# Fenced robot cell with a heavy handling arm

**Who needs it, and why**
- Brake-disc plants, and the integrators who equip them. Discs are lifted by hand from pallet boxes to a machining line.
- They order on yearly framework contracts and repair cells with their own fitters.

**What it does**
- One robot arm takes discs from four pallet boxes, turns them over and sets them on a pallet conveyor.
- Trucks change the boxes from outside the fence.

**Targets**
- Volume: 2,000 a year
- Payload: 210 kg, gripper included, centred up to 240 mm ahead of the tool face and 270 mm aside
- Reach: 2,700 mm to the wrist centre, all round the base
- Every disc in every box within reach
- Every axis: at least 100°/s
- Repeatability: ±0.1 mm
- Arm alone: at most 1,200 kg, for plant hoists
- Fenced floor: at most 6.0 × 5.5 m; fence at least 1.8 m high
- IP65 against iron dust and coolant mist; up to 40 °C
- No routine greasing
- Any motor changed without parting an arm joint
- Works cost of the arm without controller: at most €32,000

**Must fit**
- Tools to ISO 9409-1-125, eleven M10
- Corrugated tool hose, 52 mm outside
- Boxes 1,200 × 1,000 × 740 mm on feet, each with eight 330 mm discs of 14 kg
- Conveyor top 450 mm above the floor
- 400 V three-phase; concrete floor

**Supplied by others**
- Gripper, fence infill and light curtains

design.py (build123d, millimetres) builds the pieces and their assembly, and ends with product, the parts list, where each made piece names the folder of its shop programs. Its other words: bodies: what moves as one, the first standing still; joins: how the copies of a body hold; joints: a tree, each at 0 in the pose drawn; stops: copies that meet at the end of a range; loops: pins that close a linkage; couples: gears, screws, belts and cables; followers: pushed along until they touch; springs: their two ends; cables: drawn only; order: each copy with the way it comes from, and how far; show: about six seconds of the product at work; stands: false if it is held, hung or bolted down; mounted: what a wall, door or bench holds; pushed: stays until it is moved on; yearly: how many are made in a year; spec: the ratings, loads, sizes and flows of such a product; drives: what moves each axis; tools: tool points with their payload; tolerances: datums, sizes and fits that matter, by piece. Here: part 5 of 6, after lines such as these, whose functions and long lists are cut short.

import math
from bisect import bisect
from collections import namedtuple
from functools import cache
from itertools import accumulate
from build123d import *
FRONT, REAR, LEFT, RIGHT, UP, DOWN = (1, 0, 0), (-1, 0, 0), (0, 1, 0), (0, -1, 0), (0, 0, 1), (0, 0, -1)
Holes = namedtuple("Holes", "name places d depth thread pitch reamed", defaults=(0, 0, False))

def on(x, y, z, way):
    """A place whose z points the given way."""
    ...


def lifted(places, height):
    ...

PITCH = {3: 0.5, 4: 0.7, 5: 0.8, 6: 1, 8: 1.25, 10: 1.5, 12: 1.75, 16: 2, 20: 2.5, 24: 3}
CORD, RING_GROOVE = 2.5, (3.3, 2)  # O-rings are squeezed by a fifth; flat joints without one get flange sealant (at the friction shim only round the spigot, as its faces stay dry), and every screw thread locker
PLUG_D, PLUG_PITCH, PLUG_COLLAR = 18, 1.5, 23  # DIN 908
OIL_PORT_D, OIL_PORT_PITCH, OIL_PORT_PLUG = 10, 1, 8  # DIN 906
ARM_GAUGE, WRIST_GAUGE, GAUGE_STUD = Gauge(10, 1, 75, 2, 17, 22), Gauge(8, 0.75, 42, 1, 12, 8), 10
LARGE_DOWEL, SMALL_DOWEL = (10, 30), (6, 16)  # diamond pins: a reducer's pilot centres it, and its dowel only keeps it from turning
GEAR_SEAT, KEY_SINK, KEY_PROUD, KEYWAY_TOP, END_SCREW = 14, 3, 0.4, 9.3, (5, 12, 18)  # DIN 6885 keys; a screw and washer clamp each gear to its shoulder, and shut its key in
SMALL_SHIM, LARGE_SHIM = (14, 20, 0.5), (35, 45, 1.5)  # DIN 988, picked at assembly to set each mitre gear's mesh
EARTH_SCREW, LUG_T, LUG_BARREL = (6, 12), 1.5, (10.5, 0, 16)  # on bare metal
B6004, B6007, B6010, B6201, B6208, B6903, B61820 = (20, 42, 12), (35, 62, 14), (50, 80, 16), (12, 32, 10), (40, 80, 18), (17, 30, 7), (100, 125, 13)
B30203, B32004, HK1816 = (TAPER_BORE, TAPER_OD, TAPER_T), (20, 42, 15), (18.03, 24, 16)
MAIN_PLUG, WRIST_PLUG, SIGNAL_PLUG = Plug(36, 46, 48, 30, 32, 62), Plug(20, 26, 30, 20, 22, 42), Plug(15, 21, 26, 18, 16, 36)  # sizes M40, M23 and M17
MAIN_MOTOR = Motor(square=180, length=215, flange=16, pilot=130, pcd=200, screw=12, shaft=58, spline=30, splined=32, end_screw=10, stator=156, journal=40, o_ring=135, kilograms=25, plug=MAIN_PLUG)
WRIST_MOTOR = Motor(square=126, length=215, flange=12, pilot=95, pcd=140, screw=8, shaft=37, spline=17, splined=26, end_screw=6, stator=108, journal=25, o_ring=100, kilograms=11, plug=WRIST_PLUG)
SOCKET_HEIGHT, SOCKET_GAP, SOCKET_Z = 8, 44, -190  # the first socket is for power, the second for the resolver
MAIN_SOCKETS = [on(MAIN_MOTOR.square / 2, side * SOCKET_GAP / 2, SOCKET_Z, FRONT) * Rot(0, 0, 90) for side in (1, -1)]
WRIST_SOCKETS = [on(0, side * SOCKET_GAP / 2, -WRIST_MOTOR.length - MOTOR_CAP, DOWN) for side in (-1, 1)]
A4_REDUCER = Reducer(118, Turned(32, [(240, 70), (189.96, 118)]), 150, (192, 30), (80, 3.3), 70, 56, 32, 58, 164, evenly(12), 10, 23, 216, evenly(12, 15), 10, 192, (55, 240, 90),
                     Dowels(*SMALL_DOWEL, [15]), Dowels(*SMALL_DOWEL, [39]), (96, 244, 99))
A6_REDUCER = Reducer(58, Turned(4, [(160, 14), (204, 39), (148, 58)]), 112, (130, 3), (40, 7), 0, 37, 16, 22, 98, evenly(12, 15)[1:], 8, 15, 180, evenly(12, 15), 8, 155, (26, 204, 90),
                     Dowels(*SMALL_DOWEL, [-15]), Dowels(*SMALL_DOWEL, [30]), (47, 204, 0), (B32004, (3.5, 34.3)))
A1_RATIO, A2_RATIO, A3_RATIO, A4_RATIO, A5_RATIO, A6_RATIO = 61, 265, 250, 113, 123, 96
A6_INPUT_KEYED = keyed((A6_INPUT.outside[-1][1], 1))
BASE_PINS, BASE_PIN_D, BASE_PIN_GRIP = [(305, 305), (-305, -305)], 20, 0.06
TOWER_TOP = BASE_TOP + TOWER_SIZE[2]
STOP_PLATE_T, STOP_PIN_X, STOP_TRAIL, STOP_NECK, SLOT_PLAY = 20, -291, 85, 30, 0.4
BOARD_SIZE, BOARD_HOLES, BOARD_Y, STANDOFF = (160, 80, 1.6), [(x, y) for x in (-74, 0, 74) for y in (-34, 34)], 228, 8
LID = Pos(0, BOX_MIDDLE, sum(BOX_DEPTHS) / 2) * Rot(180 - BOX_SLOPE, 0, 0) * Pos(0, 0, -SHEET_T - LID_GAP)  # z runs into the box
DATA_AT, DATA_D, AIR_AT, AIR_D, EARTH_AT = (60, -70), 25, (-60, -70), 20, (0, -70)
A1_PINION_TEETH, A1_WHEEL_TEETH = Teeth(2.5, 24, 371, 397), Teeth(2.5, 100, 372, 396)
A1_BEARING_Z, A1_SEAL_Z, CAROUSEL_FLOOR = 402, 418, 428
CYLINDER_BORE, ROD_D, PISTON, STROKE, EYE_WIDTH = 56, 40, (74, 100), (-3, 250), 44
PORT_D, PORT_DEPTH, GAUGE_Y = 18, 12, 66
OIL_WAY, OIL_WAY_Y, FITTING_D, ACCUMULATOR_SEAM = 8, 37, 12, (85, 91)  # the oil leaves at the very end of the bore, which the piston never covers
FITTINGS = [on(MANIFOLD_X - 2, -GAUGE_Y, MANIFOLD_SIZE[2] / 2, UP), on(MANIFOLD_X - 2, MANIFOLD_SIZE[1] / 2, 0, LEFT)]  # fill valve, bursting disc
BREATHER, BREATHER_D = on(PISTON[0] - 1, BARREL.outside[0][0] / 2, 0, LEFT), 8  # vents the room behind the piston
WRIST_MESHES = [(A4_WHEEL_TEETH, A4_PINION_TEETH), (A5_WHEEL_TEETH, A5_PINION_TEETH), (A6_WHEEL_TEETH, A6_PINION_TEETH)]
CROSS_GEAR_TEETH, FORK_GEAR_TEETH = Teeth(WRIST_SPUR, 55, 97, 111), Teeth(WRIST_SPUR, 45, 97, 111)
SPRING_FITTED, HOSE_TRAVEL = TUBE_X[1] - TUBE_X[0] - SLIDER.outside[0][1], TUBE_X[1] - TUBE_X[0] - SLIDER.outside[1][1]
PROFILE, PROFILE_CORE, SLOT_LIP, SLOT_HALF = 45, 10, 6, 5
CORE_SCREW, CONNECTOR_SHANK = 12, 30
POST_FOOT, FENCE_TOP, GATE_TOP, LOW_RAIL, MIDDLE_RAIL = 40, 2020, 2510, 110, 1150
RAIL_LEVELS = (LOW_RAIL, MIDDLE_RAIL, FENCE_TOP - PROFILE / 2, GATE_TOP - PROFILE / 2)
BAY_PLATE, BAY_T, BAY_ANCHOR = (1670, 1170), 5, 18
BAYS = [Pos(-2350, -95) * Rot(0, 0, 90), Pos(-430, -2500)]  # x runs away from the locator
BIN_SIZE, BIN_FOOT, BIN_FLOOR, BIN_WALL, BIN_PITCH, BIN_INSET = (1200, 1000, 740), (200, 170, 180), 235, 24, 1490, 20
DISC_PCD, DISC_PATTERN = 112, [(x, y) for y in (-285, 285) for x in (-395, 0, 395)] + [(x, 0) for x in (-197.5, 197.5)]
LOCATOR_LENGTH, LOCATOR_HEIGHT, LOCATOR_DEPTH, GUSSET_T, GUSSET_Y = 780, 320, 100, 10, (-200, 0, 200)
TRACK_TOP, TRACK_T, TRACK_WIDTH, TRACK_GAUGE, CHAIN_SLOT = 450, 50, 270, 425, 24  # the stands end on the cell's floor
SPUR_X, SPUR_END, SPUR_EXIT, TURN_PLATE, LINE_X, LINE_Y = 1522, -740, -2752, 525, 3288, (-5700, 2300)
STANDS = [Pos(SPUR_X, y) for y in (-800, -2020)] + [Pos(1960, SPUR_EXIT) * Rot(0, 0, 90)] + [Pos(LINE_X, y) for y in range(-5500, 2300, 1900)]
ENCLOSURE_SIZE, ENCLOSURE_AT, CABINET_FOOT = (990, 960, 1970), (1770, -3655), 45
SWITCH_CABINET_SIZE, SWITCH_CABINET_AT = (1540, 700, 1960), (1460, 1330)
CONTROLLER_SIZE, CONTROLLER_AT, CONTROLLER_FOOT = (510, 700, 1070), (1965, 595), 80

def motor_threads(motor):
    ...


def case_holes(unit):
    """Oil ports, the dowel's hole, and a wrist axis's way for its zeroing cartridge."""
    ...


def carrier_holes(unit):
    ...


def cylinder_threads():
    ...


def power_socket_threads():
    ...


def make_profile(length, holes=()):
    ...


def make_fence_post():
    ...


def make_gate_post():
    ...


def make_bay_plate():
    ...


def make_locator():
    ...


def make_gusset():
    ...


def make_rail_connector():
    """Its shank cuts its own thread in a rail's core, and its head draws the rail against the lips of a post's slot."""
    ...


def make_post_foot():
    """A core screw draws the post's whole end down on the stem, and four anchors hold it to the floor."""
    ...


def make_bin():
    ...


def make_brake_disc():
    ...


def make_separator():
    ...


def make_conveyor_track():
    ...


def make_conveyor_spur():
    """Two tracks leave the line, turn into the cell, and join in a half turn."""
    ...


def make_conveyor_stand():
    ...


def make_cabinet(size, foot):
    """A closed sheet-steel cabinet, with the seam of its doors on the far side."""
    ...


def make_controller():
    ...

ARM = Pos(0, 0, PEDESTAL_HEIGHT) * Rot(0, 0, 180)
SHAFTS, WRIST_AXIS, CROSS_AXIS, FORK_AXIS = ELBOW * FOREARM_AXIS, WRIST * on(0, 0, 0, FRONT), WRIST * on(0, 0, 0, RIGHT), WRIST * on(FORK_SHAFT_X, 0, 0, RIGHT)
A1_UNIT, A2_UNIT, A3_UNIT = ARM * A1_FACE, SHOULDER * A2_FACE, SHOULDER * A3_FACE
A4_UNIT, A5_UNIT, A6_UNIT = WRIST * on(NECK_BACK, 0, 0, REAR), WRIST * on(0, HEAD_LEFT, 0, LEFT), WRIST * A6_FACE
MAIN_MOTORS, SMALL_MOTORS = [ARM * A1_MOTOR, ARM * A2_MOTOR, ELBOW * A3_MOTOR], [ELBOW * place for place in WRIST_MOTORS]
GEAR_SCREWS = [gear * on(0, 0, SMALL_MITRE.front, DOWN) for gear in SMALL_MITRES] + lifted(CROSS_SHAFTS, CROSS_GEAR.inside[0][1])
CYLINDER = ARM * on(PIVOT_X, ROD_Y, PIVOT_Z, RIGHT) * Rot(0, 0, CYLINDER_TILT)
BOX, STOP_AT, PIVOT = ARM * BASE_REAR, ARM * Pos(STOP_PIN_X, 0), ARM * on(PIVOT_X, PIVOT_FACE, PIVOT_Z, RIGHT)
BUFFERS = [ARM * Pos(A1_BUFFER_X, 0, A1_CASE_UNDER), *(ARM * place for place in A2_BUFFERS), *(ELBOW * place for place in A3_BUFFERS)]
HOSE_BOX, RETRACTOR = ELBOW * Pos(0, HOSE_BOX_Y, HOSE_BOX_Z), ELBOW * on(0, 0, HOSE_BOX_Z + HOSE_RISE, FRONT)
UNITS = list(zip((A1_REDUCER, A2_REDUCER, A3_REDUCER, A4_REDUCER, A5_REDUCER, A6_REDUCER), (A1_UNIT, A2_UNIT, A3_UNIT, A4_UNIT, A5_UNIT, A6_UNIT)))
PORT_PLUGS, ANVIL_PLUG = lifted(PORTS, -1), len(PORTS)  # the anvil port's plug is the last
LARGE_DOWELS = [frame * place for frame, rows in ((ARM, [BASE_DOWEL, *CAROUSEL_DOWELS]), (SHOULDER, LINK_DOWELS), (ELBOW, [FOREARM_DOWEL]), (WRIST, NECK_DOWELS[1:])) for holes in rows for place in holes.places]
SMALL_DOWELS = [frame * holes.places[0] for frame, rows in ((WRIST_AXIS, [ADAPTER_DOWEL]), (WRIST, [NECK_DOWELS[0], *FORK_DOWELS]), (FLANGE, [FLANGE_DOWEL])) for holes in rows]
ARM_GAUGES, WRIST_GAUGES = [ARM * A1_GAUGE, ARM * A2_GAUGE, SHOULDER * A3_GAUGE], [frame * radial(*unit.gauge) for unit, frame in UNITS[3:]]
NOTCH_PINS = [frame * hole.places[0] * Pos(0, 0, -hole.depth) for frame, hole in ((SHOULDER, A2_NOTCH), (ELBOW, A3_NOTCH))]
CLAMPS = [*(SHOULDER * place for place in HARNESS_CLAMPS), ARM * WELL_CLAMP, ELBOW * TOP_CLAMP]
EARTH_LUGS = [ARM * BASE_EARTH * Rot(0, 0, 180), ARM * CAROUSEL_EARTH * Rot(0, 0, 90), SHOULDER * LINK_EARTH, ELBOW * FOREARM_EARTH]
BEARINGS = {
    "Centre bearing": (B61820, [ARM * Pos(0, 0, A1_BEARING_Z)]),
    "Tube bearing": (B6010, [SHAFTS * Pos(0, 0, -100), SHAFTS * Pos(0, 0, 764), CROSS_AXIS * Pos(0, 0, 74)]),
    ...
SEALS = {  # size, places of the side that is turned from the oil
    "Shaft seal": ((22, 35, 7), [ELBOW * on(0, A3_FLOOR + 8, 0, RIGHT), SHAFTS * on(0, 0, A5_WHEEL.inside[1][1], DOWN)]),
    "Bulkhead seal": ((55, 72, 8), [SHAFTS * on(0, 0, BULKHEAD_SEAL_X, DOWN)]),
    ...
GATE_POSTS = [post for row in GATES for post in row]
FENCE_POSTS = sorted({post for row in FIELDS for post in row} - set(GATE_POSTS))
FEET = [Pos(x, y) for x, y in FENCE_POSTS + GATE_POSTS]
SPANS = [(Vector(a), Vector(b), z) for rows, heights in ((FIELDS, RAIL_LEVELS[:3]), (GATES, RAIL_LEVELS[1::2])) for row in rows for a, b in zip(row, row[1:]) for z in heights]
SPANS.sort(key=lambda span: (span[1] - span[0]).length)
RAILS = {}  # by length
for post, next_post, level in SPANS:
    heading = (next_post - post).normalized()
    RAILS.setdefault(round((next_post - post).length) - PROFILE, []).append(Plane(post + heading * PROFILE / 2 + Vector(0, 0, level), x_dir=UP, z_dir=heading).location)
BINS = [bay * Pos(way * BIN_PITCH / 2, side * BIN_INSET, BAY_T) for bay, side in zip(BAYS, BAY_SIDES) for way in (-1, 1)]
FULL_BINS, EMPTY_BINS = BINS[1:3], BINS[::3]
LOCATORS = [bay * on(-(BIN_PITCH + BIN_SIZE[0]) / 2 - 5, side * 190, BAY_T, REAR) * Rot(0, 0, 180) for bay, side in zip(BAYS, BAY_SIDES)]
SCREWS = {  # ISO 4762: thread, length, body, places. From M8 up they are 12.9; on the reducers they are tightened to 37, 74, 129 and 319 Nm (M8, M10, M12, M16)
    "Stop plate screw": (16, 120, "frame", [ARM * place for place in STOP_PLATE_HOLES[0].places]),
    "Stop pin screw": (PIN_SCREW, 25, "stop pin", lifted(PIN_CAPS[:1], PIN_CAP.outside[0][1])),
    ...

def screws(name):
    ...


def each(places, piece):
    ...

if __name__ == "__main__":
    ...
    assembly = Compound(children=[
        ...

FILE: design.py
        *screws("Stop bracket screw"),  # Stop bracket screw
        *screws("A1 buffer screw"),  # A1 buffer screw
        *screws("A2 buffer screw"),  # A2 buffer screw
        *screws("Rear pin screw"),  # Rear pin screw
        *screws("A1 motor screw"),  # A1 motor screw
        *screws("A2 case screw"),  # A2 case screw
        *screws("Motor flange screw"),  # Motor flange screw
        *screws("A2 motor screw"),  # A2 motor screw
        *screws("Service box screw"),  # Service box screw
        *screws("A2 carrier screw"),  # A2 carrier screw
        *screws("A3 carrier screw"),  # A3 carrier screw
        *screws("Rod pin screw"),  # Rod pin screw
        *screws("A3 buffer screw"),  # A3 buffer screw
        *screws("A3 case screw"),  # A3 case screw
        *screws("A3 motor screw"),  # A3 motor screw
        *screws("Motor plate screw"),  # Motor plate screw
        *screws("Wrist motor screw"),  # Wrist motor screw
        *screws("Adapter screw"),  # Adapter screw
        *screws("A4 case screw"),  # A4 case screw
        *screws("Junction box screw"),  # Junction box screw
        *screws("Beam screw"),  # Beam screw
        *screws("Block screw"),  # Block screw
        *screws("Floor screw"),  # Floor screw
        *screws("Hose cover screw"),  # Hose cover screw
        *screws("Neck screw"),  # Neck screw
        *screws("A5 carrier screw"),  # A5 carrier screw
        *screws("Neck cartridge screw"),  # Neck cartridge screw
        *screws("Cap screw"),  # Cap screw
        *screws("Fork cartridge screw"),  # Fork cartridge screw
        *screws("Gear cover screw"),  # Gear cover screw
        *screws("A6 case screw"),  # A6 case screw
        *screws("Flange screw"),  # Flange screw
        *screws("Holder screw"),  # Holder screw
        *each([bay * Pos(side * BAY_PLATE[0] / 2, 0) for bay in BAYS for side in (-1, 1)], make_bay_plate()),  # Bay plate
        *each(LOCATORS, make_locator()),  # Locator
        *each([place * Plane((y + GUSSET_T / 2, 0, 0), x_dir=UP, z_dir=REAR).location for place in LOCATORS for y in GUSSET_Y], make_gusset()),  # Gusset
        *each([Pos(x, y, POST_FOOT) for x, y in FENCE_POSTS], make_fence_post()),  # Fence post
        *each([Pos(x, y, POST_FOOT) for x, y in GATE_POSTS], make_gate_post()),  # Gate post
        *each(FEET, make_post_foot()),  # Post foot
        *each(lifted(FEET, POST_FOOT), make_rail_connector()),  # Foot screw
        *each(RAILS[705], make_profile(705)),  # Rail 705
        *each(RAILS[950], make_profile(950)),  # Rail 950
        *each(RAILS[1050], make_profile(1050)),  # Rail 1050
        *each(RAILS[1245], make_profile(1245)),  # Rail 1245
        *each(RAILS[1405], make_profile(1405)),  # Rail 1405
        *each(RAILS[1490], make_profile(1490)),  # Rail 1490
        *each(RAILS[1530], make_profile(1530)),  # Rail 1530
        *each(RAILS[1565], make_profile(1565)),  # Rail 1565
        *each([place * end for length, places in RAILS.items() for place in places for end in (Location(), on(0, 0, length, DOWN))], make_rail_connector()),  # Rail connector
        *each(BINS, make_bin()),  # Bin
        *each([place * Pos(x, y, BIN_FLOOR) for place in FULL_BINS for x, y in DISC_PATTERN], make_brake_disc()),  # Brake disc
        *each(lifted(EMPTY_BINS, BIN_FLOOR), make_separator()),  # Separator
        *each(STANDS, make_conveyor_stand()),  # Conveyor stand
        Pos(0, 0, TRACK_TOP) * make_conveyor_spur(),  # Conveyor spur-1
        *each([Pos(LINE_X + side * TRACK_GAUGE / 2, 0, TRACK_TOP) for side in (-1, 1)], make_conveyor_track()),  # Conveyor track
        Pos(*ENCLOSURE_AT) * make_cabinet(ENCLOSURE_SIZE, CABINET_FOOT),  # Enclosure-1
        Pos(*SWITCH_CABINET_AT) * make_cabinet(SWITCH_CABINET_SIZE, 0),  # Switch cabinet-1
        Pos(*CONTROLLER_AT) * make_controller(),  # Controller cabinet-1
    ])


# ======== The product
ORANGE, BLACK, GREY, STEEL, DARK_STEEL = "#e67a08 paint", "#141414 paint", "#9a9a9a paint", "ground steel", "blackened steel"
IRON, CAST_ALLOY, ALLOY, SHEET_ALLOY = "ductile iron", "aluminium A356", "aluminium 6061-T6", "aluminium 5052-H32"
MILD_STEEL, STOP_STEEL, SHAFT_STEEL, GEAR_STEEL = "mild steel S235", "structural steel S355", "alloy steel 42CrMo4", "case-hardening steel 16MnCr5"
MADE = {
    (MILD_STEEL, BLACK): ["Floor plate", "Drum half", "Top plate", "Stop block", "Motor flange"],
    (STOP_STEEL, BLACK): ["Stop plate"],
    (STOP_STEEL, ORANGE): ["Stop bracket"],
    (MILD_STEEL, GREY): ["Bay plate", "Locator", "Gusset"],
    ("aluminium 6063-T6", "anodised aluminium"): ["Fence post", "Gate post", *(f"Rail {length}" for length in RAILS)],
    (IRON, BLACK): ["Base"],
    (IRON, ORANGE): ["Carousel", "Link arm", "Neck"],
    (CAST_ALLOY, ORANGE): ["Forearm", "Fork"],
    (ALLOY, ORANGE): ["Motor plate", "Wrist adapter", "Reducer cap", "Gear cover"],
    (ALLOY, "black anodised aluminium"): ["Beam", "Retractor block", "Retractor stop", "Retractor tube"],
    (ALLOY, "aluminium"): ["Hose holder"],
    (SHEET_ALLOY, BLACK): ["Connector box", "Box lid", "Hose floor", "Hose cover"],
    ("steel C45", STEEL): ["Cable tube", "A1 spacer", "Cartridge"],
    (SHAFT_STEEL, STEEL): ["Rear pin", "Rod pin", "A4 tube", "A5 tube", "A6 shaft", "A5 wrist shaft", "Cross shaft"],
    ("steel C45", DARK_STEEL): ["Pin cap", "Notch pin"],
    (SHAFT_STEEL, DARK_STEEL): ["Stop pin", "Buffer core", "Tool flange"],
    (GEAR_STEEL, STEEL): ["A1 pinion", "A1 wheel", "A4 pinion", "A5 pinion", "A6 pinion", "A4 wheel", "A5 wheel", "A6 wheel", "Cross gear", "Fork gear", "A3 shaft", "A6 wrist shaft"],
    ("acetal (POM)", "black plastic"): ["Retractor slider", "Hose sleeve"],
    ("spring steel", "spring steel"): ["Retractor spring"],
    ("FR4", "green plastic"): ["Resolver board"],
}
RATIOS = (A1_RATIO, A2_RATIO, A3_RATIO, A4_RATIO, A5_RATIO, A6_RATIO)
REDUCERS = {f"A{k}": (unit, ratio, BLACK if unit is A4_REDUCER else ORANGE) for k, ((unit, _), ratio) in enumerate(zip(UNITS, RATIOS), 1)}
REDUCER_PARTS = {"case": 1, "carrier": 1, "input": 1, "disc": 2, "crank": 3, "bearing": 2, "seal": 1}  # copies in each

REDUCER_GRAMS = {"A1": (40000, 58000, 2900, 7200, 2300, 2700, 110), "A2": (31000, 35000, 950, 4800, 1450, 1600, 60), "A3": (16000, 19500, 390, 2500, 870, 850, 35),
                 "A4": (9300, 11000, 950, 620, 300, 340, 14), "A5": (5200, 3400, 950, 340, 145, 170, 7), "A6": (5300, 2700, 160, 280, 110, 130, 5)}
MOTOR_PARTS = {"housing": (0.24, "aluminium", BLACK), "stator": (0.39, "electrical steel", "copper"), "rotor": (0.24, "steel", STEEL), "brake": (0.09, "steel", DARK_STEEL), "resolver": (0.02, "steel", "copper"), "bearing": (0.01, "bearing steel", STEEL),
               "seal": (0.0004, "rubber FKM", "black rubber")}
REDUCER_NAMES = {axis: f"cycloidal reducer size {unit.carrier}, ratio {ratio}, with main {'and input ' * bool(unit.input_bearings)}bearings" for axis, (unit, ratio, _) in REDUCERS.items()}
BEARING_NAMES = {  # those that are pressed on both rings have the wider clearance C3
    B61820: ("thin section bearing 100 x 125 x 13, radial, 18.3 kN", 310), B6010: ("deep groove ball bearing 6010-2RS C3, 50 x 80 x 16", 260), B6208: ("deep groove ball bearing 6208 C3, 40 x 80 x 18", 370),
    B6004: ("deep groove ball bearing 6004 C3, 20 x 42 x 12", 68), B6201: ("deep groove ball bearing 6201 C3, 12 x 32 x 10", 37), B6903: ("deep groove ball bearing 6903 C3, 17 x 30 x 7", 18),
    B30203: ("taper roller bearing 30203, 17 x 40 x 13.25", 75), B6007: (REDUCER_NAMES["A5"], 150), B32004: (REDUCER_NAMES["A6"], 97)}


def xyz(vector):
    return [round(v, 3) + 0 for v in vector]


def spot(frame, *point):
    return xyz((frame * Pos(*point)).position if point else frame.position)


def pointing(frame, way=UP):
    return xyz(((frame * Pos(way)).position - frame.position).normalized())


def thread(male, d, pitch, start, end):
    return {"male": male, "d": d, "pitch": pitch, "from": list(start), "to": list(end)}


def stud(d, length, pitch=0):
    return [thread(True, d, pitch or PITCH[d], (0, 0, 0), (0, 0, -length))]


def threads_of(features):
    return [thread(False, f.d, f.pitch, spot(place), spot(place, 0, 0, -f.thread)) for f in features if isinstance(f, Holes) and f.thread for place in f.places]


def bought(name, material, finish, grams, threads=(), **words):
    return {"bought": name, "material": material, "finish": finish, "grams": round(grams, 1), **({"threads": list(threads)} if threads else {}), **words}


def copies(name, *numbers):
    return [f"{name}-{k}" for k in numbers or (1,)]


def first(*names):
    return [f"{name}-1" for name in names]


def all_of(name, count):
    return copies(name, *range(1, count + 1))


def screw_set(name):
    return all_of(name, len(SCREWS[name][3]))


def reducer(axis, *parts):
    return [copy for part in parts or REDUCER_PARTS for copy in all_of(f"{axis} reducer {part}", REDUCER_PARTS[part])]


def port_plugs(axis):
    return copies("Port plug", 2 * int(axis[1]) - 1, 2 * int(axis[1]))


def case_of(axis):
    return reducer(axis, "case", "bearing", "seal") + first(f"{axis} O-ring") + port_plugs(axis)


def carrier_of(axis):
    return reducer(axis, "carrier", "disc", "crank")


def motor_name(axis):
    """The size and number of an axis's motor."""
    return ("Main motor", axis) if axis < 4 else ("Wrist motor", axis - 3)


def motor_frame(axis):
    name, k = motor_name(axis)
    return [f"{name} {part}-{k}" for part in ("housing", "stator", "brake", "resolver", "seal")] + copies(f"{name} bearing", k, k + 3)


def rotor(axis):
    return "{} rotor-{}".format(*motor_name(axis))


def motor_ring(axis):
    return "{} O-ring-{}".format(*motor_name(axis))


def plugs(axis):
    return [f"Main motor plug-{axis}" if axis < 4 else f"Motor plug-{axis - 3}", f"Resolver plug-{axis}"]


def whole_motor(axis):
    """All of a motor that stands still."""
    return motor_frame(axis) + plugs(axis) + [motor_ring(axis)]


def buffers(*numbers):
    return copies("Buffer core", *numbers) + copies("Buffer", *numbers)


def earthing(number):
    return copies("Earth lug", number) + copies("Earth screw", number)


def keyed_on(*numbers):
    return copies("Key", *numbers) + copies("Gear screw", *numbers)


def small_mitre(number):
    return copies("Small mitre gear", number) + copies("Small shim", number) + keyed_on(number)


def outer(name, *numbers):
    return copies(f"{name} bearing outer ring", *numbers)


def inner(name, *numbers):
    return copies(f"{name} bearing inner ring", *numbers)


def bearing(name, number=1):
    return outer(name, number) + inner(name, number)


def motor_pieces(name, motor, sockets, rating, brake):
    threads = {"rotor": threads_of(motor_threads(motor)), "housing": [thread(True, plug.thread, 1, spot(place), spot(place, 0, 0, SOCKET_HEIGHT)) for plug, place in zip((motor.plug, SIGNAL_PLUG), sockets)]}
    return {f"{name} {part}": bought(f"AC servomotor {rating}, with 24 V {brake} Nm holding brake, resolver, Pt1000 and FKM shaft seal", material, finish, share * motor.kilograms * 1000, threads.get(part, ()))
            for part, (share, material, finish) in MOTOR_PARTS.items()}


def reducer_pieces(axis, unit, paint):
    threads = {"carrier": threads_of(carrier_holes(unit)), "case": threads_of(case_holes(unit)), "input": threads_of(A6_INPUT_KEYED * (unit is A6_REDUCER))}
    return {f"{axis} reducer {part}": bought(REDUCER_NAMES[axis], "rubber" if part == "seal" else "hardened steel", {"case": paint, "seal": "black rubber", "carrier": DARK_STEEL}.get(part, STEEL), grams, threads.get(part, ()))
            for part, grams in zip(REDUCER_PARTS, REDUCER_GRAMS[axis])}


def angled_plug(size, rating, grams):
    return bought(f"keyed angled plug {rating}", "zinc", "black plastic", grams, [thread(False, size.thread, 1, (0, 0, 0), (0, 0, SOCKET_HEIGHT + 1))])


def circlip(name, grams):
    return bought(name, "spring steel", "blackened spring steel", grams, flexible=True)


CYLINDER_NAME, CONVEYOR_NAME = "hydraulic counterbalance cylinder 56/40 x 253, 350 bar", "twin-track pallet conveyor with spur and stands"
PIECES = {
    **{name: {"folder": name.lower().replace(" ", "_"), "material": material, "finish": finish} for (material, finish), names in MADE.items() for name in names},
    **{name: {"bought": f"ISO4762 M{d}x{length}" + " 12.9" * (d >= 8), "finish": DARK_STEEL} for name, (d, length, _, _) in SCREWS.items()},
    **{name: bought(f"rotary shaft seal {inside:.0f} x {outside} x {width}, type A, fkm", "rubber FKM", "black rubber", (outside ** 2 - inside ** 2) * width / 650) for name, ((inside, outside, width), _) in SEALS.items()},
    **{name: bought(f"hardened and ground dowel pin {d} x {length}, flat-sided to a diamond, with m6 shank", "hardened steel", STEEL, d * d * length / 220) for name, (d, length) in (("Large dowel", LARGE_DOWEL), ("Small dowel", SMALL_DOWEL))},
    **{name: bought(f"shim ring {inside} x {outside} x {t}, steel, DIN 988", "spring steel", STEEL, (outside ** 2 - inside ** 2) * t / 163) for name, (inside, outside, t) in (("Large shim", LARGE_SHIM), ("Small shim", SMALL_SHIM))},
    **motor_pieces("Main motor", MAIN_MOTOR, MAIN_SOCKETS, "400 V 5.5 kW 27 Nm, up to 5300 rpm", 43),
    **motor_pieces("Wrist motor", WRIST_MOTOR, WRIST_SOCKETS, "400 V 2.5 kW 8 Nm, up to 7000 rpm", 13),
    **{name: piece for axis, (unit, _, paint) in REDUCERS.items() for name, piece in reducer_pieces(axis, unit, paint).items()},
    **{f"{name} {side} ring": bought(BEARING_NAMES[size][0], "bearing steel", STEEL, share * BEARING_NAMES[size][1]) for name, (size, _) in BEARINGS.items() for side, share in zip(("outer", "inner"), (1 / 3, 2 / 3) if size == B30203 else (0.65, 0.35))},
    **{f"{name} O-ring": {"bought": f"ORING {unit.o_ring}x{CORD}", "material": "nitrile rubber", "finish": "black rubber"}
       for name, unit in [("Main motor", MAIN_MOTOR), ("Wrist motor", WRIST_MOTOR), *((axis, row[0]) for axis, row in REDUCERS.items())]},
    "Round pin": {"bought": f"ISO2338 {BASE_PIN_D}x50"}, "Plate pin": {"bought": "ISO2338 8x20"},
    "Flat-sided pin": bought("hardened and ground dowel pin 20 x 50, flat-sided to a diamond, with press shank", "hardened steel", STEEL, 92),
    "Diamond pin": bought("hardened and ground dowel pin 8 x 20, flat-sided to a diamond, with press shank", "hardened steel", STEEL, 6),
    "Base bolt": {"bought": "ISO4017 M24x65", "finish": DARK_STEEL}, "Base washer": {"bought": "ISO7089 M24", "finish": DARK_STEEL},
    "Earth bolt": {"bought": "ISO4017 M8x25"}, "Earth nut": {"bought": "ISO4032 M8"}, "Earth washer": {"bought": "ISO7089 M8"},
    "Clinch nut": {"bought": "CLINCH M5"}, "Standoff": {"bought": f"STANDOFF M3x{STANDOFF}"},
    "A1 pinion screw": bought("socket screw M10 x 25 with captive washer 38", "steel 10.9", DARK_STEEL, 55, stud(MAIN_MOTOR.end_screw, 22)),
    "Wrist pinion screw": bought("socket screw M6 x 16 with captive washer 24", "steel 10.9", DARK_STEEL, 13, stud(WRIST_MOTOR.end_screw, 14)),
    "Gear screw": bought("socket screw M5 x 14 with captive washer 18", "steel 10.9", DARK_STEEL, 6, stud(*END_SCREW[:2])),
    "Key": bought("parallel key DIN6885 A 5 x 5 x 12, steel C45", "steel C45", STEEL, 2.14),
    "Needle bearing": bought("drawn cup needle bearing HK1816, 18 x 24 x 16", "bearing steel", STEEL, 18),
    "Friction shim": bought("diamond-coated friction shim 74 x 114 x 0.1, with ten holes 11 on 96", "spring steel", "nickel", 3.9),
    "Earth screw": {"bought": "ISO4762 M{}x{}".format(*EARTH_SCREW)}, "Earth lug": bought("angled ring cable lug M6, 10 mm2", "copper", "tin-plated steel", 5),
    "Large mitre gear": bought("hardened and ground mitre gear, module 2.5, 26 teeth, splined bore", "hardened steel", STEEL, 290),
    "Small mitre gear": bought("hardened and ground mitre gear, module 2.5, 16 teeth, bore 14 with keyway", "hardened steel", STEEL, 65),
    "Inner circlip": circlip("bore circlip DIN 472 30 x 1.2, groove 31.4 x 1.3", 2), "Large circlip": circlip("shaft circlip DIN 471 35 x 1.5, groove 33 x 1.6", 4),
    "A4 wheel circlip": circlip("shaft circlip DIN 471 50 x 2, groove 47 x 2.15", 10),
    "Bore circlip": circlip("bore circlip DIN 472 80 x 2.5, groove 83.5 x 2.65", 24),
    "Tube seal": bought("rotary shaft seal 78 x 100 x 10, type A, nbr", "rubber", "black rubber", 62),
    "Oil plug": bought("screw plug DIN908 M18x1.5, steel, hexagon socket 8", MILD_STEEL, "zinc steel", 32, stud(PLUG_D, 12, PLUG_PITCH)),
    "Port plug": bought("taper screw plug DIN906 M10x1, steel, hexagon socket 5", MILD_STEEL, "zinc steel", 4, stud(OIL_PORT_D, OIL_PORT_PLUG, OIL_PORT_PITCH)),
    "Steady bush": bought("sintered bronze bush 22 x 25.7 x 20", "sintered bronze", "bronze", 20),
    "Harness clamp": bought("rubber-lined pipe clamp 44 on a spacer with M10 stud", "steel", "zinc steel", 170, stud(10, 14)),
    "Lead clamp": bought("rubber-lined pipe clamp 27 on a spacer with M10 stud", "steel", "zinc steel", 110, stud(10, 14)),
    "Hose trumpet": bought("trumpet 60 for corrugated hose 52", "PA6", "black plastic", 35),
    "Entry plate": bought("split cable entry frame 172 x 118 with seven gripping rubber grommets, IP65", "aluminium", "black plastic", 420),
    "Lid gasket": bought("self-adhesive foam gasket 285 x 250 x 6", "EPDM foam", "black rubber", 9),
    "Sealing ring": bought("flat sealing ring DIN 7603 18 x 22 x 1.5, copper, for M18", "copper, annealed", "copper", 1.6),
    "Eye bush": bought("filament-wound plain bush, bore 50 C10, outside 58, 40 long", "fibre-reinforced epoxy resin with a PTFE fibre lining", "black plastic", 51),
    "Buffer": bought("polyurethane sleeve 64 x 36 x 31, 95 Shore A", "polyurethane", "black rubber", 80),
    "Wrist buffer": bought("stop buffer 16 x 6 with M4 stud", "polyurethane", "black rubber", 3, stud(4, 5)),
    "Zeroing cartridge": bought("zeroing gauge cartridge M10 x 1, reach 75, with cap", "steel", DARK_STEEL, 60, stud(ARM_GAUGE.d, GAUGE_STUD, ARM_GAUGE.pitch)),
    "Wrist zeroing cartridge": bought("oil-tight zeroing gauge cartridge M8 x 0.75, reach 42, with cap", "steel", DARK_STEEL, 16, stud(WRIST_GAUGE.d, GAUGE_STUD, WRIST_GAUGE.pitch)),
    "Balance cylinder": bought(CYLINDER_NAME, "steel", BLACK, 15500, threads_of(cylinder_threads())),
    "Balance rod": bought(CYLINDER_NAME, "steel", "chrome", 6000),
    "Accumulator": bought("diaphragm accumulator 0.75 litre, 350 bar, M18 x 1.5", "steel", BLACK, 4200, stud(PORT_D, PORT_DEPTH, 1.5)),
    "Pressure gauge": bought("pressure gauge 63, 400 bar, back entry M12 x 1.5", "stainless steel", "stainless steel", 210, stud(12, 10, 1.5)),
    "Fill valve": bought("hydraulic fill and test coupling M12 x 1.5, 630 bar", "steel", "zinc steel", 45, stud(FITTING_D, 10, 1.5)),
    "Bursting disc": bought("bursting disc plug M12 x 1.5, 350 bar", "stainless steel", "stainless steel", 35, stud(FITTING_D, 10, 1.5)),
    "Breather": bought("sintered breather M8 x 1", "brass", "brass", 7, stud(BREATHER_D, 7, 1)),
    "Main motor plug": angled_plug(MAIN_PLUG, "M40 for power, earth and brake, 630 V 75 A", 380),
    "Motor plug": angled_plug(WRIST_PLUG, "M23 for power, earth and brake, 630 V 30 A", 110),
    "Resolver plug": angled_plug(SIGNAL_PLUG, "M17, 12 poles, screened", 55),
    "Junction box": bought("die-cast terminal box 160 x 90 x 60 with glands, IP65", "aluminium", GREY, 1100),
    "Service box": bought("die-cast service box 96 x 80 x 110 with zeroing socket, IP65", "aluminium", BLACK, 800),
    "Power socket": bought("heavy rectangular panel socket, six motor modules and earth, 690 V 70 A", "aluminium", GREY, 420, threads_of(power_socket_threads())),
    "Data socket": bought("circular panel socket M25, 17 poles", "brass", "nickel", 70, stud(DATA_D, 14, 1.5)),
    "Data socket nut": bought("lock nut M25 x 1.5", "brass", "nickel", 12, [thread(False, DATA_D, 1.5, (0, 0, 0), (0, 0, 5))]),
    "Air inlet": bought("bulkhead air coupling M20 for 8 mm tube, 10 bar", "brass", "nickel", 55, stud(AIR_D, 14, 1.5)),
    "Air inlet nut": bought("lock nut M20 x 1.5", "brass", "nickel", 8, [thread(False, AIR_D, 1.5, (0, 0, 0), (0, 0, 5))]),
    **{name: bought("self-tapping core screw S12 x 30 for profile 45, slot 10", "steel", "zinc steel", 38, [thread(True, CORE_SCREW, -PITCH[CORE_SCREW], (0, 0, 0), (0, 0, CONNECTOR_SHANK))])
       for name in ("Rail connector", "Foot screw")},
    "Post foot": bought("round floor foot 80 for profile 45", "zinc", "zinc steel", 560),
    "Bin": bought("pallet box 1200 x 1000 x 740 on four feet", "HDPE", "#1f6f8b plastic", 60000, prop=True),
    "Brake disc": bought("brake disc 330, the work", "cast iron", "#b3b0f2 paint", 14000, prop=True),
    "Separator": bought("layer pad for a pallet box", "MDF", "#70382c paint", 3000, prop=True),
    "Conveyor stand": bought(CONVEYOR_NAME, "steel", "#d9d07e paint", 18000),
    "Conveyor spur": bought(CONVEYOR_NAME, "aluminium", "#b8b8bc paint", 130000),
    "Conveyor track": bought(CONVEYOR_NAME, "aluminium", "#c4c0c4 paint", 130000),
    "Enclosure": bought("sheet-steel enclosure 1000 x 1000 x 2000", "steel", "#a8760f paint", 190000),
    "Switch cabinet": bought("sheet-steel cabinet 1600 x 700 x 2000, two doors", "steel", "#8e8e8e paint", 210000),
    "Controller cabinet": bought("sheet-steel cabinet 510 x 700 x 1070 with vents", "steel", "#5c5c5c paint", 90000),
}

BODIES = {
    "frame": first("Floor plate", "Base") + carrier_of("A1"),
    "carousel": first("Carousel", "Stop bracket", "Tube seal", "Motor flange", "Service box", "Rear pin", "Oil plug", "Sealing ring") + buffers(1, 2, 3) + copies("Zeroing cartridge", 2) + copies("Pin cap", 2)
    + copies("Large dowel", 2, 3) + copies("Harness clamp", 3) + earthing(2) + case_of("A1") + case_of("A2") + whole_motor(1) + whole_motor(2) + outer("Centre"),
    "link arm": first("Link arm", "Rod pin", "Notch pin") + all_of("Harness clamp", 2) + copies("Zeroing cartridge", 3) + copies("Large dowel", 4, 5) + earthing(3) + carrier_of("A2") + carrier_of("A3"),
    "forearm": first("Forearm", "Shaft seal", "Bulkhead seal", "Adapter seal", "Motor plate", "Junction box", "Bore circlip", "Wrist adapter", "Small dowel", "Wrist zeroing cartridge")
    + first("Hose floor", "Hose cover", "Retractor stop", "Retractor block", "Retractor tube", "Retractor spring", "Hose trumpet", "Plate pin", "Diamond pin") + all_of("Beam", 2) + all_of("Lead clamp", 2)
    + copies("Clinch nut", *range(5, 11)) + buffers(4, 5) + copies("Oil plug", 2) + copies("Sealing ring", 2) + copies("Large dowel", 6) + copies("Notch pin", 2) + copies("Harness clamp", 4) + earthing(4)
    + case_of("A3") + case_of("A4") + [copy for axis in (3, 4, 5, 6) for copy in whole_motor(axis)] + outer("Tube", 1, 2) + outer("Plate"),
    "neck": first("Neck", "Friction shim", "Cartridge", "Carrier seal", "Cartridge seal") + all_of("Wrist buffer", 2) + copies("Large dowel", 7) + copies("Small dowel", 2) + carrier_of("A4") + carrier_of("A5")
    + outer("Neck", 1, 2) + outer("Cartridge", 1, 2) + outer("A5 input", 1, 2) + inner("Tube", 3),
    "fork": first("Fork", "Reducer cap", "Gear cover", "Fork seal") + copies("Cartridge", 2) + copies("Small dowel", 3, 4) + copies("Wrist zeroing cartridge", 2, 3) + case_of("A5") + case_of("A6")
    + outer("Cartridge", 3, 4) + outer("Tube", 3),
    "flange": first("Tool flange", "Hose holder", "Hose sleeve") + copies("Small dowel", 5) + carrier_of("A6") + copies("Port plug", ANVIL_PLUG) + outer("A6 input", 1, 2),
    "A1 rotor": [rotor(1)] + first("A1 pinion", "A1 pinion screw"),
    "A1 wheel": first("A1 wheel", "A1 spacer", "A1 reducer input") + inner("Centre"),
    "A2 rotor": [rotor(2), "A2 reducer input-1"],
    "A3 rotor": [rotor(3), "A3 shaft-1", "A3 reducer input-1"],
    **{f"A{axis} rotor": [rotor(axis), f"A{axis} pinion-1", f"Wrist pinion screw-{axis - 3}"] for axis in (4, 5, 6)},
    "A4 tube": first("A4 tube", "A4 wheel", "A4 wheel circlip", "Wheel seal", "A4 reducer input", "Input seal") + inner("Tube", 1, 2),
    "A5 tube": first("A5 tube", "A5 wheel", "A5 wrist shaft", "Large mitre gear", "Large shim", "Large circlip", "Needle bearing", "Inner circlip", "Inner shaft seal") + copies("Shaft seal", 2)
    + inner("Neck", 1, 2) + outer("Wheel") + outer("Inner shaft"),
    "A5 input": ["A5 reducer input-1", "Large mitre gear-2", "Large shim-2", "Large circlip-2"] + inner("A5 input", 1, 2),
    "A6 shaft": first("A6 shaft", "Steady bush", "A6 wheel", "A6 wrist shaft") + small_mitre(1) + inner("Plate") + inner("Wheel") + inner("Inner shaft"),
    "cross shaft": first("Cross shaft", "Cross gear") + small_mitre(2) + keyed_on(5) + inner("Cartridge", 1, 2),
    "fork shaft": ["Cross shaft-2", "Fork gear-1"] + small_mitre(3) + keyed_on(6) + inner("Cartridge", 3, 4),
    "A6 input": ["A6 reducer input-1"] + small_mitre(4) + inner("A6 input", 1, 2),
    "cylinder": first("Balance cylinder", "Eye bush", "Pressure gauge", "Fill valve", "Bursting disc", "Breather") + all_of("Accumulator", 2),
    "rod": ["Balance rod-1", "Eye bush-2"],
    "stop pin": first("Stop pin", "Pin cap"),
    "slider": first("Retractor slider"),
}
for screw_name, (_, _, carried_by, _) in SCREWS.items():
    BODIES[carried_by] += screw_set(screw_name)


POST_NAMES = dict(zip(FENCE_POSTS + GATE_POSTS, all_of("Fence post", len(FENCE_POSTS)) + all_of("Gate post", len(GATE_POSTS))))
RAIL_NAMES = [copy for length, places in RAILS.items() for copy in all_of(f"Rail {length}", len(places))]
FOOT_NAMES, DISC_NAMES, STAND_NAMES = all_of("Post foot", len(FEET)), all_of("Brake disc", 2 * len(DISC_PATTERN)), all_of("Conveyor stand", len(STANDS))
CABINETS = first("Enclosure", "Switch cabinet", "Controller cabinet")


def joined(how, piece, *others):
    return [[other, piece, how] for group in others for other in ([group] if isinstance(group, str) else group)]


JOINS = [
    *joined("weld", "Floor plate-1", all_of("Drum half", 2)), *joined("weld", "Top plate-1", all_of("Drum half", 2)), ["Drum half-1", "Drum half-2", "weld"],  # MAG fillets and butts
    *joined("press", "Top plate-1", first("Round pin", "Flat-sided pin")), *joined("press", "Motor plate-1", first("Plate pin", "Diamond pin"), outer("Plate")),
    *joined("press", "Connector box-1", all_of("Clinch nut", 4), all_of("Standoff", 6)), *joined("press", "Hose floor-1", copies("Clinch nut", *range(5, 11))),
    *joined("press", "A1 reducer carrier-1", "Cable tube-1"), *joined("press", "A1 reducer input-1", inner("Centre")),
    *joined("press", "Base-1", "Large dowel-1"), *joined("press", "Carousel-1", "Tube seal-1", "Rear pin-1", copies("Large dowel", 2, 3)), *joined("press", "Link arm-1", "Notch pin-1", copies("Large dowel", 4, 5)),
    *joined("glue", "Carousel-1", outer("Centre")), *joined("glue", "A4 tube-1", "A4 wheel-1"), *joined("glue", "Box lid-1", "Lid gasket-1"),  # retaining compound; the gasket's own adhesive
    *joined("glue", "Retractor tube-1", first("Retractor stop", "Retractor block")), *joined("press", "Retractor block-1", "Hose trumpet-1"),
    *joined("press", "Balance cylinder-1", "Eye bush-1"), *joined("press", "Balance rod-1", "Eye bush-2"),
    *joined("press", "Forearm-1", first("Shaft seal", "Bulkhead seal"), "Large dowel-6", "Notch pin-2", outer("Tube", 1)), *joined("press", "Wrist adapter-1", first("Adapter seal", "Small dowel")),
    *joined("press", "A4 tube-1", inner("Tube", 1, 2)), *joined("press", "A4 wheel-1", "Wheel seal-1"), *joined("press", "A4 reducer input-1", "Input seal-1"), *joined("press", "A4 reducer carrier-1", "Carrier seal-1"),
    *joined("press", "A5 wheel-1", "A5 tube-1", "Shaft seal-2", outer("Wheel")), *joined("press", "A6 shaft-1", "Steady bush-1", inner("Wheel"), inner("Plate")),
    *joined("press", "Neck-1", outer("Neck", 1, 2), "Small dowel-2", "Large dowel-7"),
    *joined("press", "A5 wrist shaft-1", inner("Neck", 1, 2), outer("Inner shaft"), first("Needle bearing", "Inner shaft seal")), *joined("press", "A6 wrist shaft-1", inner("Inner shaft"), "Small mitre gear-1"),
    *joined("press", "Cartridge-1", outer("Cartridge", 1, 2), inner("Tube", 3), "Cartridge seal-1"), *joined("press", "Cartridge-2", outer("Cartridge", 3, 4)),
    *joined("press", "Fork-1", outer("Tube", 3), "Fork seal-1", copies("Small dowel", 3, 4)), *joined("press", "Tool flange-1", "Small dowel-5"),
    *joined("press", "Cross shaft-1", inner("Cartridge", 1, 2), "Small mitre gear-2", "Cross gear-1"), *joined("press", "Cross shaft-2", inner("Cartridge", 3, 4), "Small mitre gear-3", "Fork gear-1"),
    *joined("press", "A6 reducer input-1", "Small mitre gear-4"),
    *joined("snap", "A4 tube-1", "A4 wheel circlip-1"), *joined("snap", "Forearm-1", "Bore circlip-1"),
    *joined("snap", "A5 wrist shaft-1", "Large circlip-1", "Inner circlip-1"), *joined("snap", "A5 reducer input-1", "Large circlip-2"),
    *joined("clamp", "Hose holder-1", "Tool flange-1", "Hose sleeve-1"),
    *joined("weld", "Bay plate-1", "Locator-1", copies("Gusset", 1, 2, 3)), *joined("weld", "Locator-1", copies("Gusset", 1, 2, 3)),
    *joined("weld", "Bay plate-3", "Locator-2", copies("Gusset", 4, 5, 6)), *joined("weld", "Locator-2", copies("Gusset", 4, 5, 6)),
    *[[f"Bin-{k}", f"Bay plate-{k}", "rests"] for k in (1, 2, 3, 4)], ["Separator-1", "Bin-1", "rests"], ["Separator-2", "Bin-4", "rests"],
    *[[disc, f"Bin-{2 + k // len(DISC_PATTERN)}", "rests"] for k, disc in enumerate(DISC_NAMES)],
]


def hinge(name, parent, moves, frame, way=UP, limits=None, **words):
    return {"name": name, "type": "hinge", "on": parent, "moves": moves, "at": spot(frame), "axis": pointing(frame, way), **({"range": list(limits)} if limits else {}), **words}


def spinning(name, parent, frame, way=UP):
    return hinge(name, parent, name, frame, way)


JOINTS = [
    hinge("A1", "frame", "carousel", A1_UNIT, UP, (-185, 185)),
    hinge("A2", "carousel", "link arm", A2_UNIT, UP, (-50, 85)),
    hinge("A3", "link arm", "forearm", A3_UNIT, UP, (-210, 65)),
    # The bare wrist has these whole ranges. With the tool hose fitted, the controller keeps it within the 385 mm that the retractor pays out, and keeps the holder off the A4 reducer
    hinge("A4", "forearm", "neck", A4_UNIT, DOWN, (-350, 350)),
    hinge("A5", "neck", "fork", A5_UNIT, UP, (-125, 125)),
    hinge("A6", "fork", "flange", A6_UNIT, DOWN, (-350, 350)),
    spinning("A1 wheel", "carousel", ARM * Pos(0, 0, A1_BEARING_Z)), spinning("A1 rotor", "carousel", MAIN_MOTORS[0], DOWN),
    spinning("A2 rotor", "carousel", MAIN_MOTORS[1], DOWN), spinning("A3 rotor", "forearm", MAIN_MOTORS[2], DOWN),
    *[spinning(f"A{axis} rotor", "forearm", place) for axis, place in enumerate(SMALL_MOTORS, 4)],
    spinning("A4 tube", "forearm", SHAFTS), spinning("A5 tube", "neck", WRIST_AXIS), spinning("A6 shaft", "neck", WRIST_AXIS),
    spinning("A5 input", "fork", A5_UNIT), spinning("cross shaft", "neck", CROSS_AXIS, DOWN), spinning("fork shaft", "fork", FORK_AXIS, DOWN), spinning("A6 input", "fork", A6_UNIT, DOWN),
    hinge("cylinder", "carousel", "cylinder", CYLINDER, UP, (-14.1, 13.8)),
    {"name": "rod", "type": "slide", "on": "cylinder", "moves": "rod", "at": spot(CYLINDER, PISTON[1], 0, 0), "axis": pointing(CYLINDER, FRONT), "range": list(STROKE)},
    {"name": "trailing stop", "type": "slide", "on": "frame", "moves": "stop pin", "at": spot(STOP_AT, 0, 0, TOWER_TOP), "axis": pointing(ARM, LEFT), "range": [-STOP_TRAIL, STOP_TRAIL]},
    {"name": "retractor", "type": "slide", "on": "forearm", "moves": "slider", "at": spot(RETRACTOR), "axis": pointing(RETRACTOR), "range": [0, HOSE_TRAVEL]},
]


def geared(follows, drive, ratio, follower, driver, **words):
    return {"follows": follows, "drive": drive, "ratio": ratio, "between": [follower, driver], **words}


def reduced(follows, axis, sense, extra=0):
    return geared(follows, axis, sense * (REDUCERS[axis][1] + extra), f"{axis} reducer input-1", f"{axis} reducer carrier-1", unit=True)


# The wrist's shafts are concentric: motor 5 also turns with A4, and motor 6 with A4 and A5. Each couple gives only an axis's own share
COUPLES = [
    reduced("A1 wheel", "A1", -1), reduced("A2 rotor", "A2", 1), reduced("A3 rotor", "A3", -1), reduced("A4 tube", "A4", 1), reduced("A5 input", "A5", -1, 1), reduced("A6 input", "A6", 1),
    geared("A1 rotor", "A1 wheel", -A1_WHEEL_TEETH.count / A1_PINION_TEETH.count, "A1 pinion-1", "A1 wheel-1"),
    geared("A5 tube", "A5 input", A5_RATIO / (A5_RATIO + 1), "Large mitre gear-1", "Large mitre gear-2"),  # the gears are 1:1, but the input is counted from the fork
    geared("fork shaft", "A6 input", 1, "Small mitre gear-3", "Small mitre gear-4"),
    geared("cross shaft", "fork shaft", -FORK_GEAR_TEETH.count / CROSS_GEAR_TEETH.count, "Cross gear-1", "Fork gear-1"),
    geared("A6 shaft", "cross shaft", -1, "Small mitre gear-1", "Small mitre gear-2"),
    *[geared(f"A{axis} rotor", shaft, -wheel.count / pinion.count, f"A{axis} pinion-1", f"A{axis} wheel-1") for axis, shaft, (wheel, pinion) in zip((4, 5, 6), ("A4 tube", "A5 tube", "A6 shaft"), WRIST_MESHES)],
]
# Rated: the motor's torque through the gearing at 80 per cent, or what the reducer bears. The counterbalance carries half of A2's load, and A6 turns with A5 too
DRIVES = [{"joint": f"A{axis}", "by": ["{} stator-{}".format(*motor_name(axis)), rotor(axis)], "rated": rated, "peak": peak, "speed": speed, "brake": True, **({"with": "A4"} if axis > 4 else {})}
          for axis, (rated, peak, speed) in enumerate([(5500, 12000, 123), (5700, 12500, 115), (4900, 9500, 112), (1350, 3000, 179), (1300, 2800, 172), (800, 1300, 219)], 1)]


def put(names, way=None, travel=60, frame=ARM):
    return {"put": [names] if isinstance(names, str) else names, **({"from": pointing(frame, way), "travel": travel} if way else {})}


def driven(name):
    """The steps that drive a set of screws home, one for each way they point."""
    _, length, _, places = SCREWS[name]
    ways = [pointing(place) for place in places]
    return [{"put": [copy for copy, other in zip(screw_set(name), ways) if other == way], "from": way, "travel": length + 5} for k, way in enumerate(ways) if way not in ways[:k]]


def built(name, steps, way, travel, frame=ARM):
    """A group that is built aside, and then put in."""
    return [{"group": name, "steps": steps}, put(f"@{name}", way, travel, frame)]


def plugged(number, way):
    return [put(f"Sealing ring-{number}", way, 20), put(f"Oil plug-{number}", way, 30)]


def fitted(name, places, travel, *numbers):
    """The steps that put copies in along their own axes."""
    return [put(f"{name}-{k}", UP, travel, places[k - 1]) for k in numbers]


def earth_steps(number):
    return fitted("Earth lug", EARTH_LUGS, 10, number) + fitted("Earth screw", EARTH_LUGS, 25, number)


def gear_steps(number, *pieces):
    """A key goes into its seat, then the pieces on the shaft, and the end screw."""
    return [put(copy, UP, 30, GEAR_SCREWS[number - 1]) for copy in (f"Key-{number}", *pieces, f"Gear screw-{number}")]


def mitre_steps(number):
    return [put(f"Small shim-{number}", UP, 30, GEAR_SCREWS[number - 1]), *gear_steps(number, f"Small mitre gear-{number}")]


def reducer_steps(axis):
    ports = [put(plug, UP, 15, PORT_PLUGS[int(plug.split("-")[1]) - 1]) for plug in port_plugs(axis)]
    bearings = (bearing(f"{axis} input", 1) + bearing(f"{axis} input", 2)) * bool(REDUCERS[axis][0].input_bearings)
    return [put(reducer(axis) + bearings), put(f"{axis} O-ring-1", UP, 120, UNITS[int(axis[1]) - 1][1]), *ports]


def buffer_steps(axis, *numbers):
    sets = [built(f"buffer {k}", [put(f"Buffer core-{k}"), put(f"Buffer-{k}", DOWN, 45, BUFFERS[k - 1])], UP, 20, BUFFERS[k - 1]) for k in numbers]
    return [step for steps in sets for step in steps] + driven(f"{axis} buffer screw")


def motor_steps(axis, *more):
    frame = (MAIN_MOTORS + SMALL_MOTORS)[axis - 1]
    return [put(motor_frame(axis) + [rotor(axis)]), put(plugs(axis), FRONT if axis < 4 else DOWN, 20, frame), put(motor_ring(axis), UP, 70, frame), *(put(copy, UP, 100, frame) for copy in more)]


def cartridge_steps(k, *seal):
    return [put(f"Cartridge-{k}"), *(put(copy, LEFT, 30) for copy in seal), put(bearing("Cartridge", 2 * k - 1), LEFT, 20), put(bearing("Cartridge", 2 * k), RIGHT, 20), put(f"Cross shaft-{k}", RIGHT, 110), *mitre_steps(k + 1)]


def post_steps():
    sets = [built(f"post {k}", [put(post), put(f"Post foot-{k}", DOWN, 10), put(f"Foot screw-{k}", DOWN, 75)], UP, 20) for k, post in enumerate(POST_NAMES.values(), 1)]
    return [step for steps in sets for step in steps]


def rail_steps(*levels):
    """Each rail gets its two connectors, and slides down the slots of its posts."""
    steps = []
    for k, (a, b, z) in sorted(enumerate(SPANS), key=lambda row: row[1][2]):
        rail = [put(RAIL_NAMES[k]), put(f"Rail connector-{2 * k + 1}", a - b, 40, Location()), put(f"Rail connector-{2 * k + 2}", b - a, 40, Location())]
        steps += built(f"rail {k + 1}", rail, UP, GATE_TOP + PROFILE - z) * (z in levels)
    return steps


STOP_STEPS = [put("Stop plate-1"), *fitted("Zeroing cartridge", ARM_GAUGES, 80, 1), put("Stop pin-1", DOWN, 30), put("Pin cap-1", UP, 20), *driven("Stop pin screw")]
TURNTABLE_STEPS = [
    put("Carousel-1"), put("Tube seal-1", DOWN, 120), *plugged(1, UP), *fitted("Large dowel", LARGE_DOWELS, 20, 2, 3),
    *built("A1 drive", [*reducer_steps("A1"), put("Cable tube-1", DOWN, 240), put("A1 wheel-1", UP, 80), put("A1 spacer-1", UP, 60), put(bearing("Centre"), UP, 60)], DOWN, 120),
    *driven("A1 case screw"), *built("stop bracket", [put("Stop bracket-1"), *buffer_steps("A1", 1)], DOWN, 60), *driven("Stop bracket screw"),
    *built("base", [put("Base-1"), *fitted("Large dowel", LARGE_DOWELS, 20, 1), *earth_steps(1), put("Stop block-1", UP, 20), *built("stop", STOP_STEPS, UP, 50), *driven("Stop plate screw")], DOWN, 150), *driven("A1 carrier screw"),
]
LID_STEPS = [put("Box lid-1"), put("Lid gasket-1", UP, 40, BOX * LID), put("Power socket-1", DOWN, 40, BOX * LID), *driven("Socket screw"), put(first("Data socket", "Air inlet"), DOWN, 30, BOX * LID),
             put(first("Data socket nut", "Air inlet nut", "Earth bolt"), UP, 30, BOX * LID), *(put(copy, DOWN, 30, BOX * LID) for copy in ("Earth nut-1", *all_of("Earth washer", 2), "Earth nut-2"))]
BOX_STEPS = [put("Connector box-1"), put(copies("Clinch nut", 1, 2), REAR, 10, BOX), put(copies("Clinch nut", 3, 4), FRONT, 10, BOX), put(all_of("Standoff", 6), DOWN, 15, BOX)]
BALANCE_STEPS = [put(first("Balance cylinder", "Balance rod")), put(all_of("Eye bush", 2), RIGHT, 60), put(all_of("Accumulator", 2), REAR, 20, CYLINDER), put("Pressure gauge-1", LEFT, 20),
                 *(put(f"{name}-1", UP, 20, CYLINDER * port) for name, port in zip(("Fill valve", "Bursting disc", "Breather"), (*FITTINGS, BREATHER)))]

LINK_STEPS = [put("Link arm-1"), *fitted("Large dowel", LARGE_DOWELS, 20, 4, 5), *fitted("Notch pin", NOTCH_PINS, 50, 1), *fitted("Zeroing cartridge", ARM_GAUGES, 80, 3), *earth_steps(3), *fitted("Harness clamp", CLAMPS, 16, 1, 2)]
PLATE_STEPS = [put("Motor plate-1"), put(bearing("Plate") + first("Plate pin", "Diamond pin"), FRONT, 20), *plugged(2, REAR)]
FOREARM_STEPS = [
    put("Forearm-1"), put("Shaft seal-1", RIGHT, 100), *fitted("Large dowel", LARGE_DOWELS, 20, 6), *fitted("Notch pin", NOTCH_PINS, 25, 2),
    *built("A3 reducer", reducer_steps("A3"), RIGHT, 90), *driven("A3 case screw"), *buffer_steps("A3", 4, 5), put("A3 shaft-1", LEFT, 260), *built("A3 motor", motor_steps(3), LEFT, 80), *driven("A3 motor screw"),
    put("Bulkhead seal-1", REAR, 120), put(bearing("Tube", 1), REAR, 120), put("Bore circlip-1", REAR, 100), put("A4 tube-1", FRONT, 900), put(bearing("Tube", 2), FRONT, 60),
    put("A4 wheel-1", REAR, 100), put("A4 wheel circlip-1", REAR, 80), put("Wheel seal-1", REAR, 60),
    put("A5 tube-1", FRONT, 980), *built("A5 wheel", [put("A5 wheel-1"), put("Shaft seal-2", REAR, 30), put(bearing("Wheel"), REAR, 20)], REAR, 80),
    *built("A6 shaft", [put("A6 shaft-1"), put("Steady bush-1", REAR, 540)], FRONT, 1040), put("A6 wheel-1", REAR, 50),
    *built("motor plate", PLATE_STEPS, REAR, 40), *driven("Motor plate screw"),
    *[step for axis in (4, 5, 6) for step in built(f"A{axis} motor", motor_steps(axis, f"A{axis} pinion-1", f"Wrist pinion screw-{axis - 3}"), REAR, 120)], *driven("Wrist motor screw"),
    *built("adapter", [put("Wrist adapter-1"), put("Adapter seal-1", FRONT, 100), *fitted("Small dowel", SMALL_DOWELS, 15, 1)], FRONT, 100), *driven("Adapter screw"),
    *built("A4 reducer", [*reducer_steps("A4"), put("Input seal-1", FRONT, 90), put("Carrier seal-1", FRONT, 30)], FRONT, 110), *driven("A4 case screw"), *fitted("Wrist zeroing cartridge", WRIST_GAUGES, 50, 1),
    put("Junction box-1", LEFT, 20), *driven("Junction box screw"), *earth_steps(4), *fitted("Harness clamp", CLAMPS, 16, 4), put(all_of("Lead clamp", 2), LEFT, 16),
]
WRIST_SHAFT_STEPS = [
    put("A5 wrist shaft-1"), put(bearing("Neck", 1), REAR, 180), put(bearing("Neck", 2), FRONT, 140), put("Needle bearing-1", FRONT, 30),
    put("A6 wrist shaft-1", REAR, 390), *(put(copy, REAR, 90) for copy in (bearing("Inner shaft"), "Inner circlip-1", "Inner shaft seal-1")),
    *(put(copy, FRONT, 50) for copy in first("Large shim", "Large mitre gear", "Large circlip")), *mitre_steps(1),
]
NECK_STEPS = [put("Neck-1"), put("Wrist buffer-1", UP, 15), put("Wrist buffer-2", DOWN, 15), *fitted("Small dowel", SMALL_DOWELS, 15, 2), *built("wrist shafts", WRIST_SHAFT_STEPS, REAR, 250)]
WRIST_STEPS = [
    *built("neck", NECK_STEPS, FRONT, 200), *driven("Neck screw"),
    *built("fork", [put("Fork-1"), *fitted("Small dowel", SMALL_DOWELS, 15, 3, 4)], FRONT, 200), *fitted("Large dowel", LARGE_DOWELS, 70, 7), put("Friction shim-1", LEFT, 70),
    *built("A5 reducer", [*reducer_steps("A5"), *(put(f"Large {name}-2", RIGHT, 40) for name in ("shim", "mitre gear", "circlip"))], LEFT, 100), *driven("A5 carrier screw"),
    put("Reducer cap-1", LEFT, 30), *driven("Cap screw"),
    *built("neck cartridge", cartridge_steps(1, "Cartridge seal-1"), RIGHT, 120), *driven("Neck cartridge screw"), put("Fork seal-1", RIGHT, 60), put(bearing("Tube", 3), RIGHT, 60),
    *built("fork cartridge", cartridge_steps(2), RIGHT, 120), *driven("Fork cartridge screw"),
    *gear_steps(5, "Cross gear-1"), *gear_steps(6, "Fork gear-1"), put("Gear cover-1", RIGHT, 20), *driven("Gear cover screw"),
    *built("A6 reducer", [*reducer_steps("A6"), *mitre_steps(4), *fitted("Port plug", PORT_PLUGS, 15, ANVIL_PLUG)], FRONT, 70), *driven("A6 case screw"), *fitted("Wrist zeroing cartridge", WRIST_GAUGES, 50, 2, 3),
    *built("tool flange", [put("Tool flange-1"), *fitted("Small dowel", SMALL_DOWELS, 15, 5)], FRONT, 20), *driven("Flange screw"),
]
RETRACTOR_STEPS = [put("Retractor stop-1"), put("Retractor tube-1", FRONT, 20), put("Retractor slider-1", FRONT, 490), put("Retractor spring-1", FRONT, 470), put("Retractor block-1", FRONT, 120), put("Hose trumpet-1", FRONT, 20)]
HOSE_STEPS = [
    put(all_of("Beam", 2), UP, 30), *driven("Beam screw"),
    *built("hose floor", [put("Hose floor-1"), put(copies("Clinch nut", 5, 6, 7), RIGHT, 10), put(copies("Clinch nut", 8, 9, 10), LEFT, 10), *built("retractor", RETRACTOR_STEPS, UP, 50), *driven("Block screw")], UP, 30),
    *driven("Floor screw"), put("Hose cover-1", UP, 120), *driven("Hose cover screw"),
    put("Hose holder-1", FRONT, 30), put("Hose sleeve-1", FRONT, 80), *driven("Holder screw"),
]
CELL_STEPS = [
    put(copies("Bay plate", 1, 3), UP, 20), put(copies("Bay plate", 2, 4), UP, 20), put(all_of("Locator", 2), UP, 20), put(copies("Gusset", 1, 2, 3), REAR, 110, BAYS[0]), put(copies("Gusset", 4, 5, 6), REAR, 110, BAYS[1]),
    *post_steps(), *rail_steps(LOW_RAIL),
    put(STAND_NAMES + all_of("Conveyor track", 2) + ["Conveyor spur-1"], UP, 20), put(CABINETS, UP, 20), *rail_steps(*RAIL_LEVELS[1:]),
    put(all_of("Bin", 4), UP, 330), put(DISC_NAMES + all_of("Separator", 2), UP, 520),
]
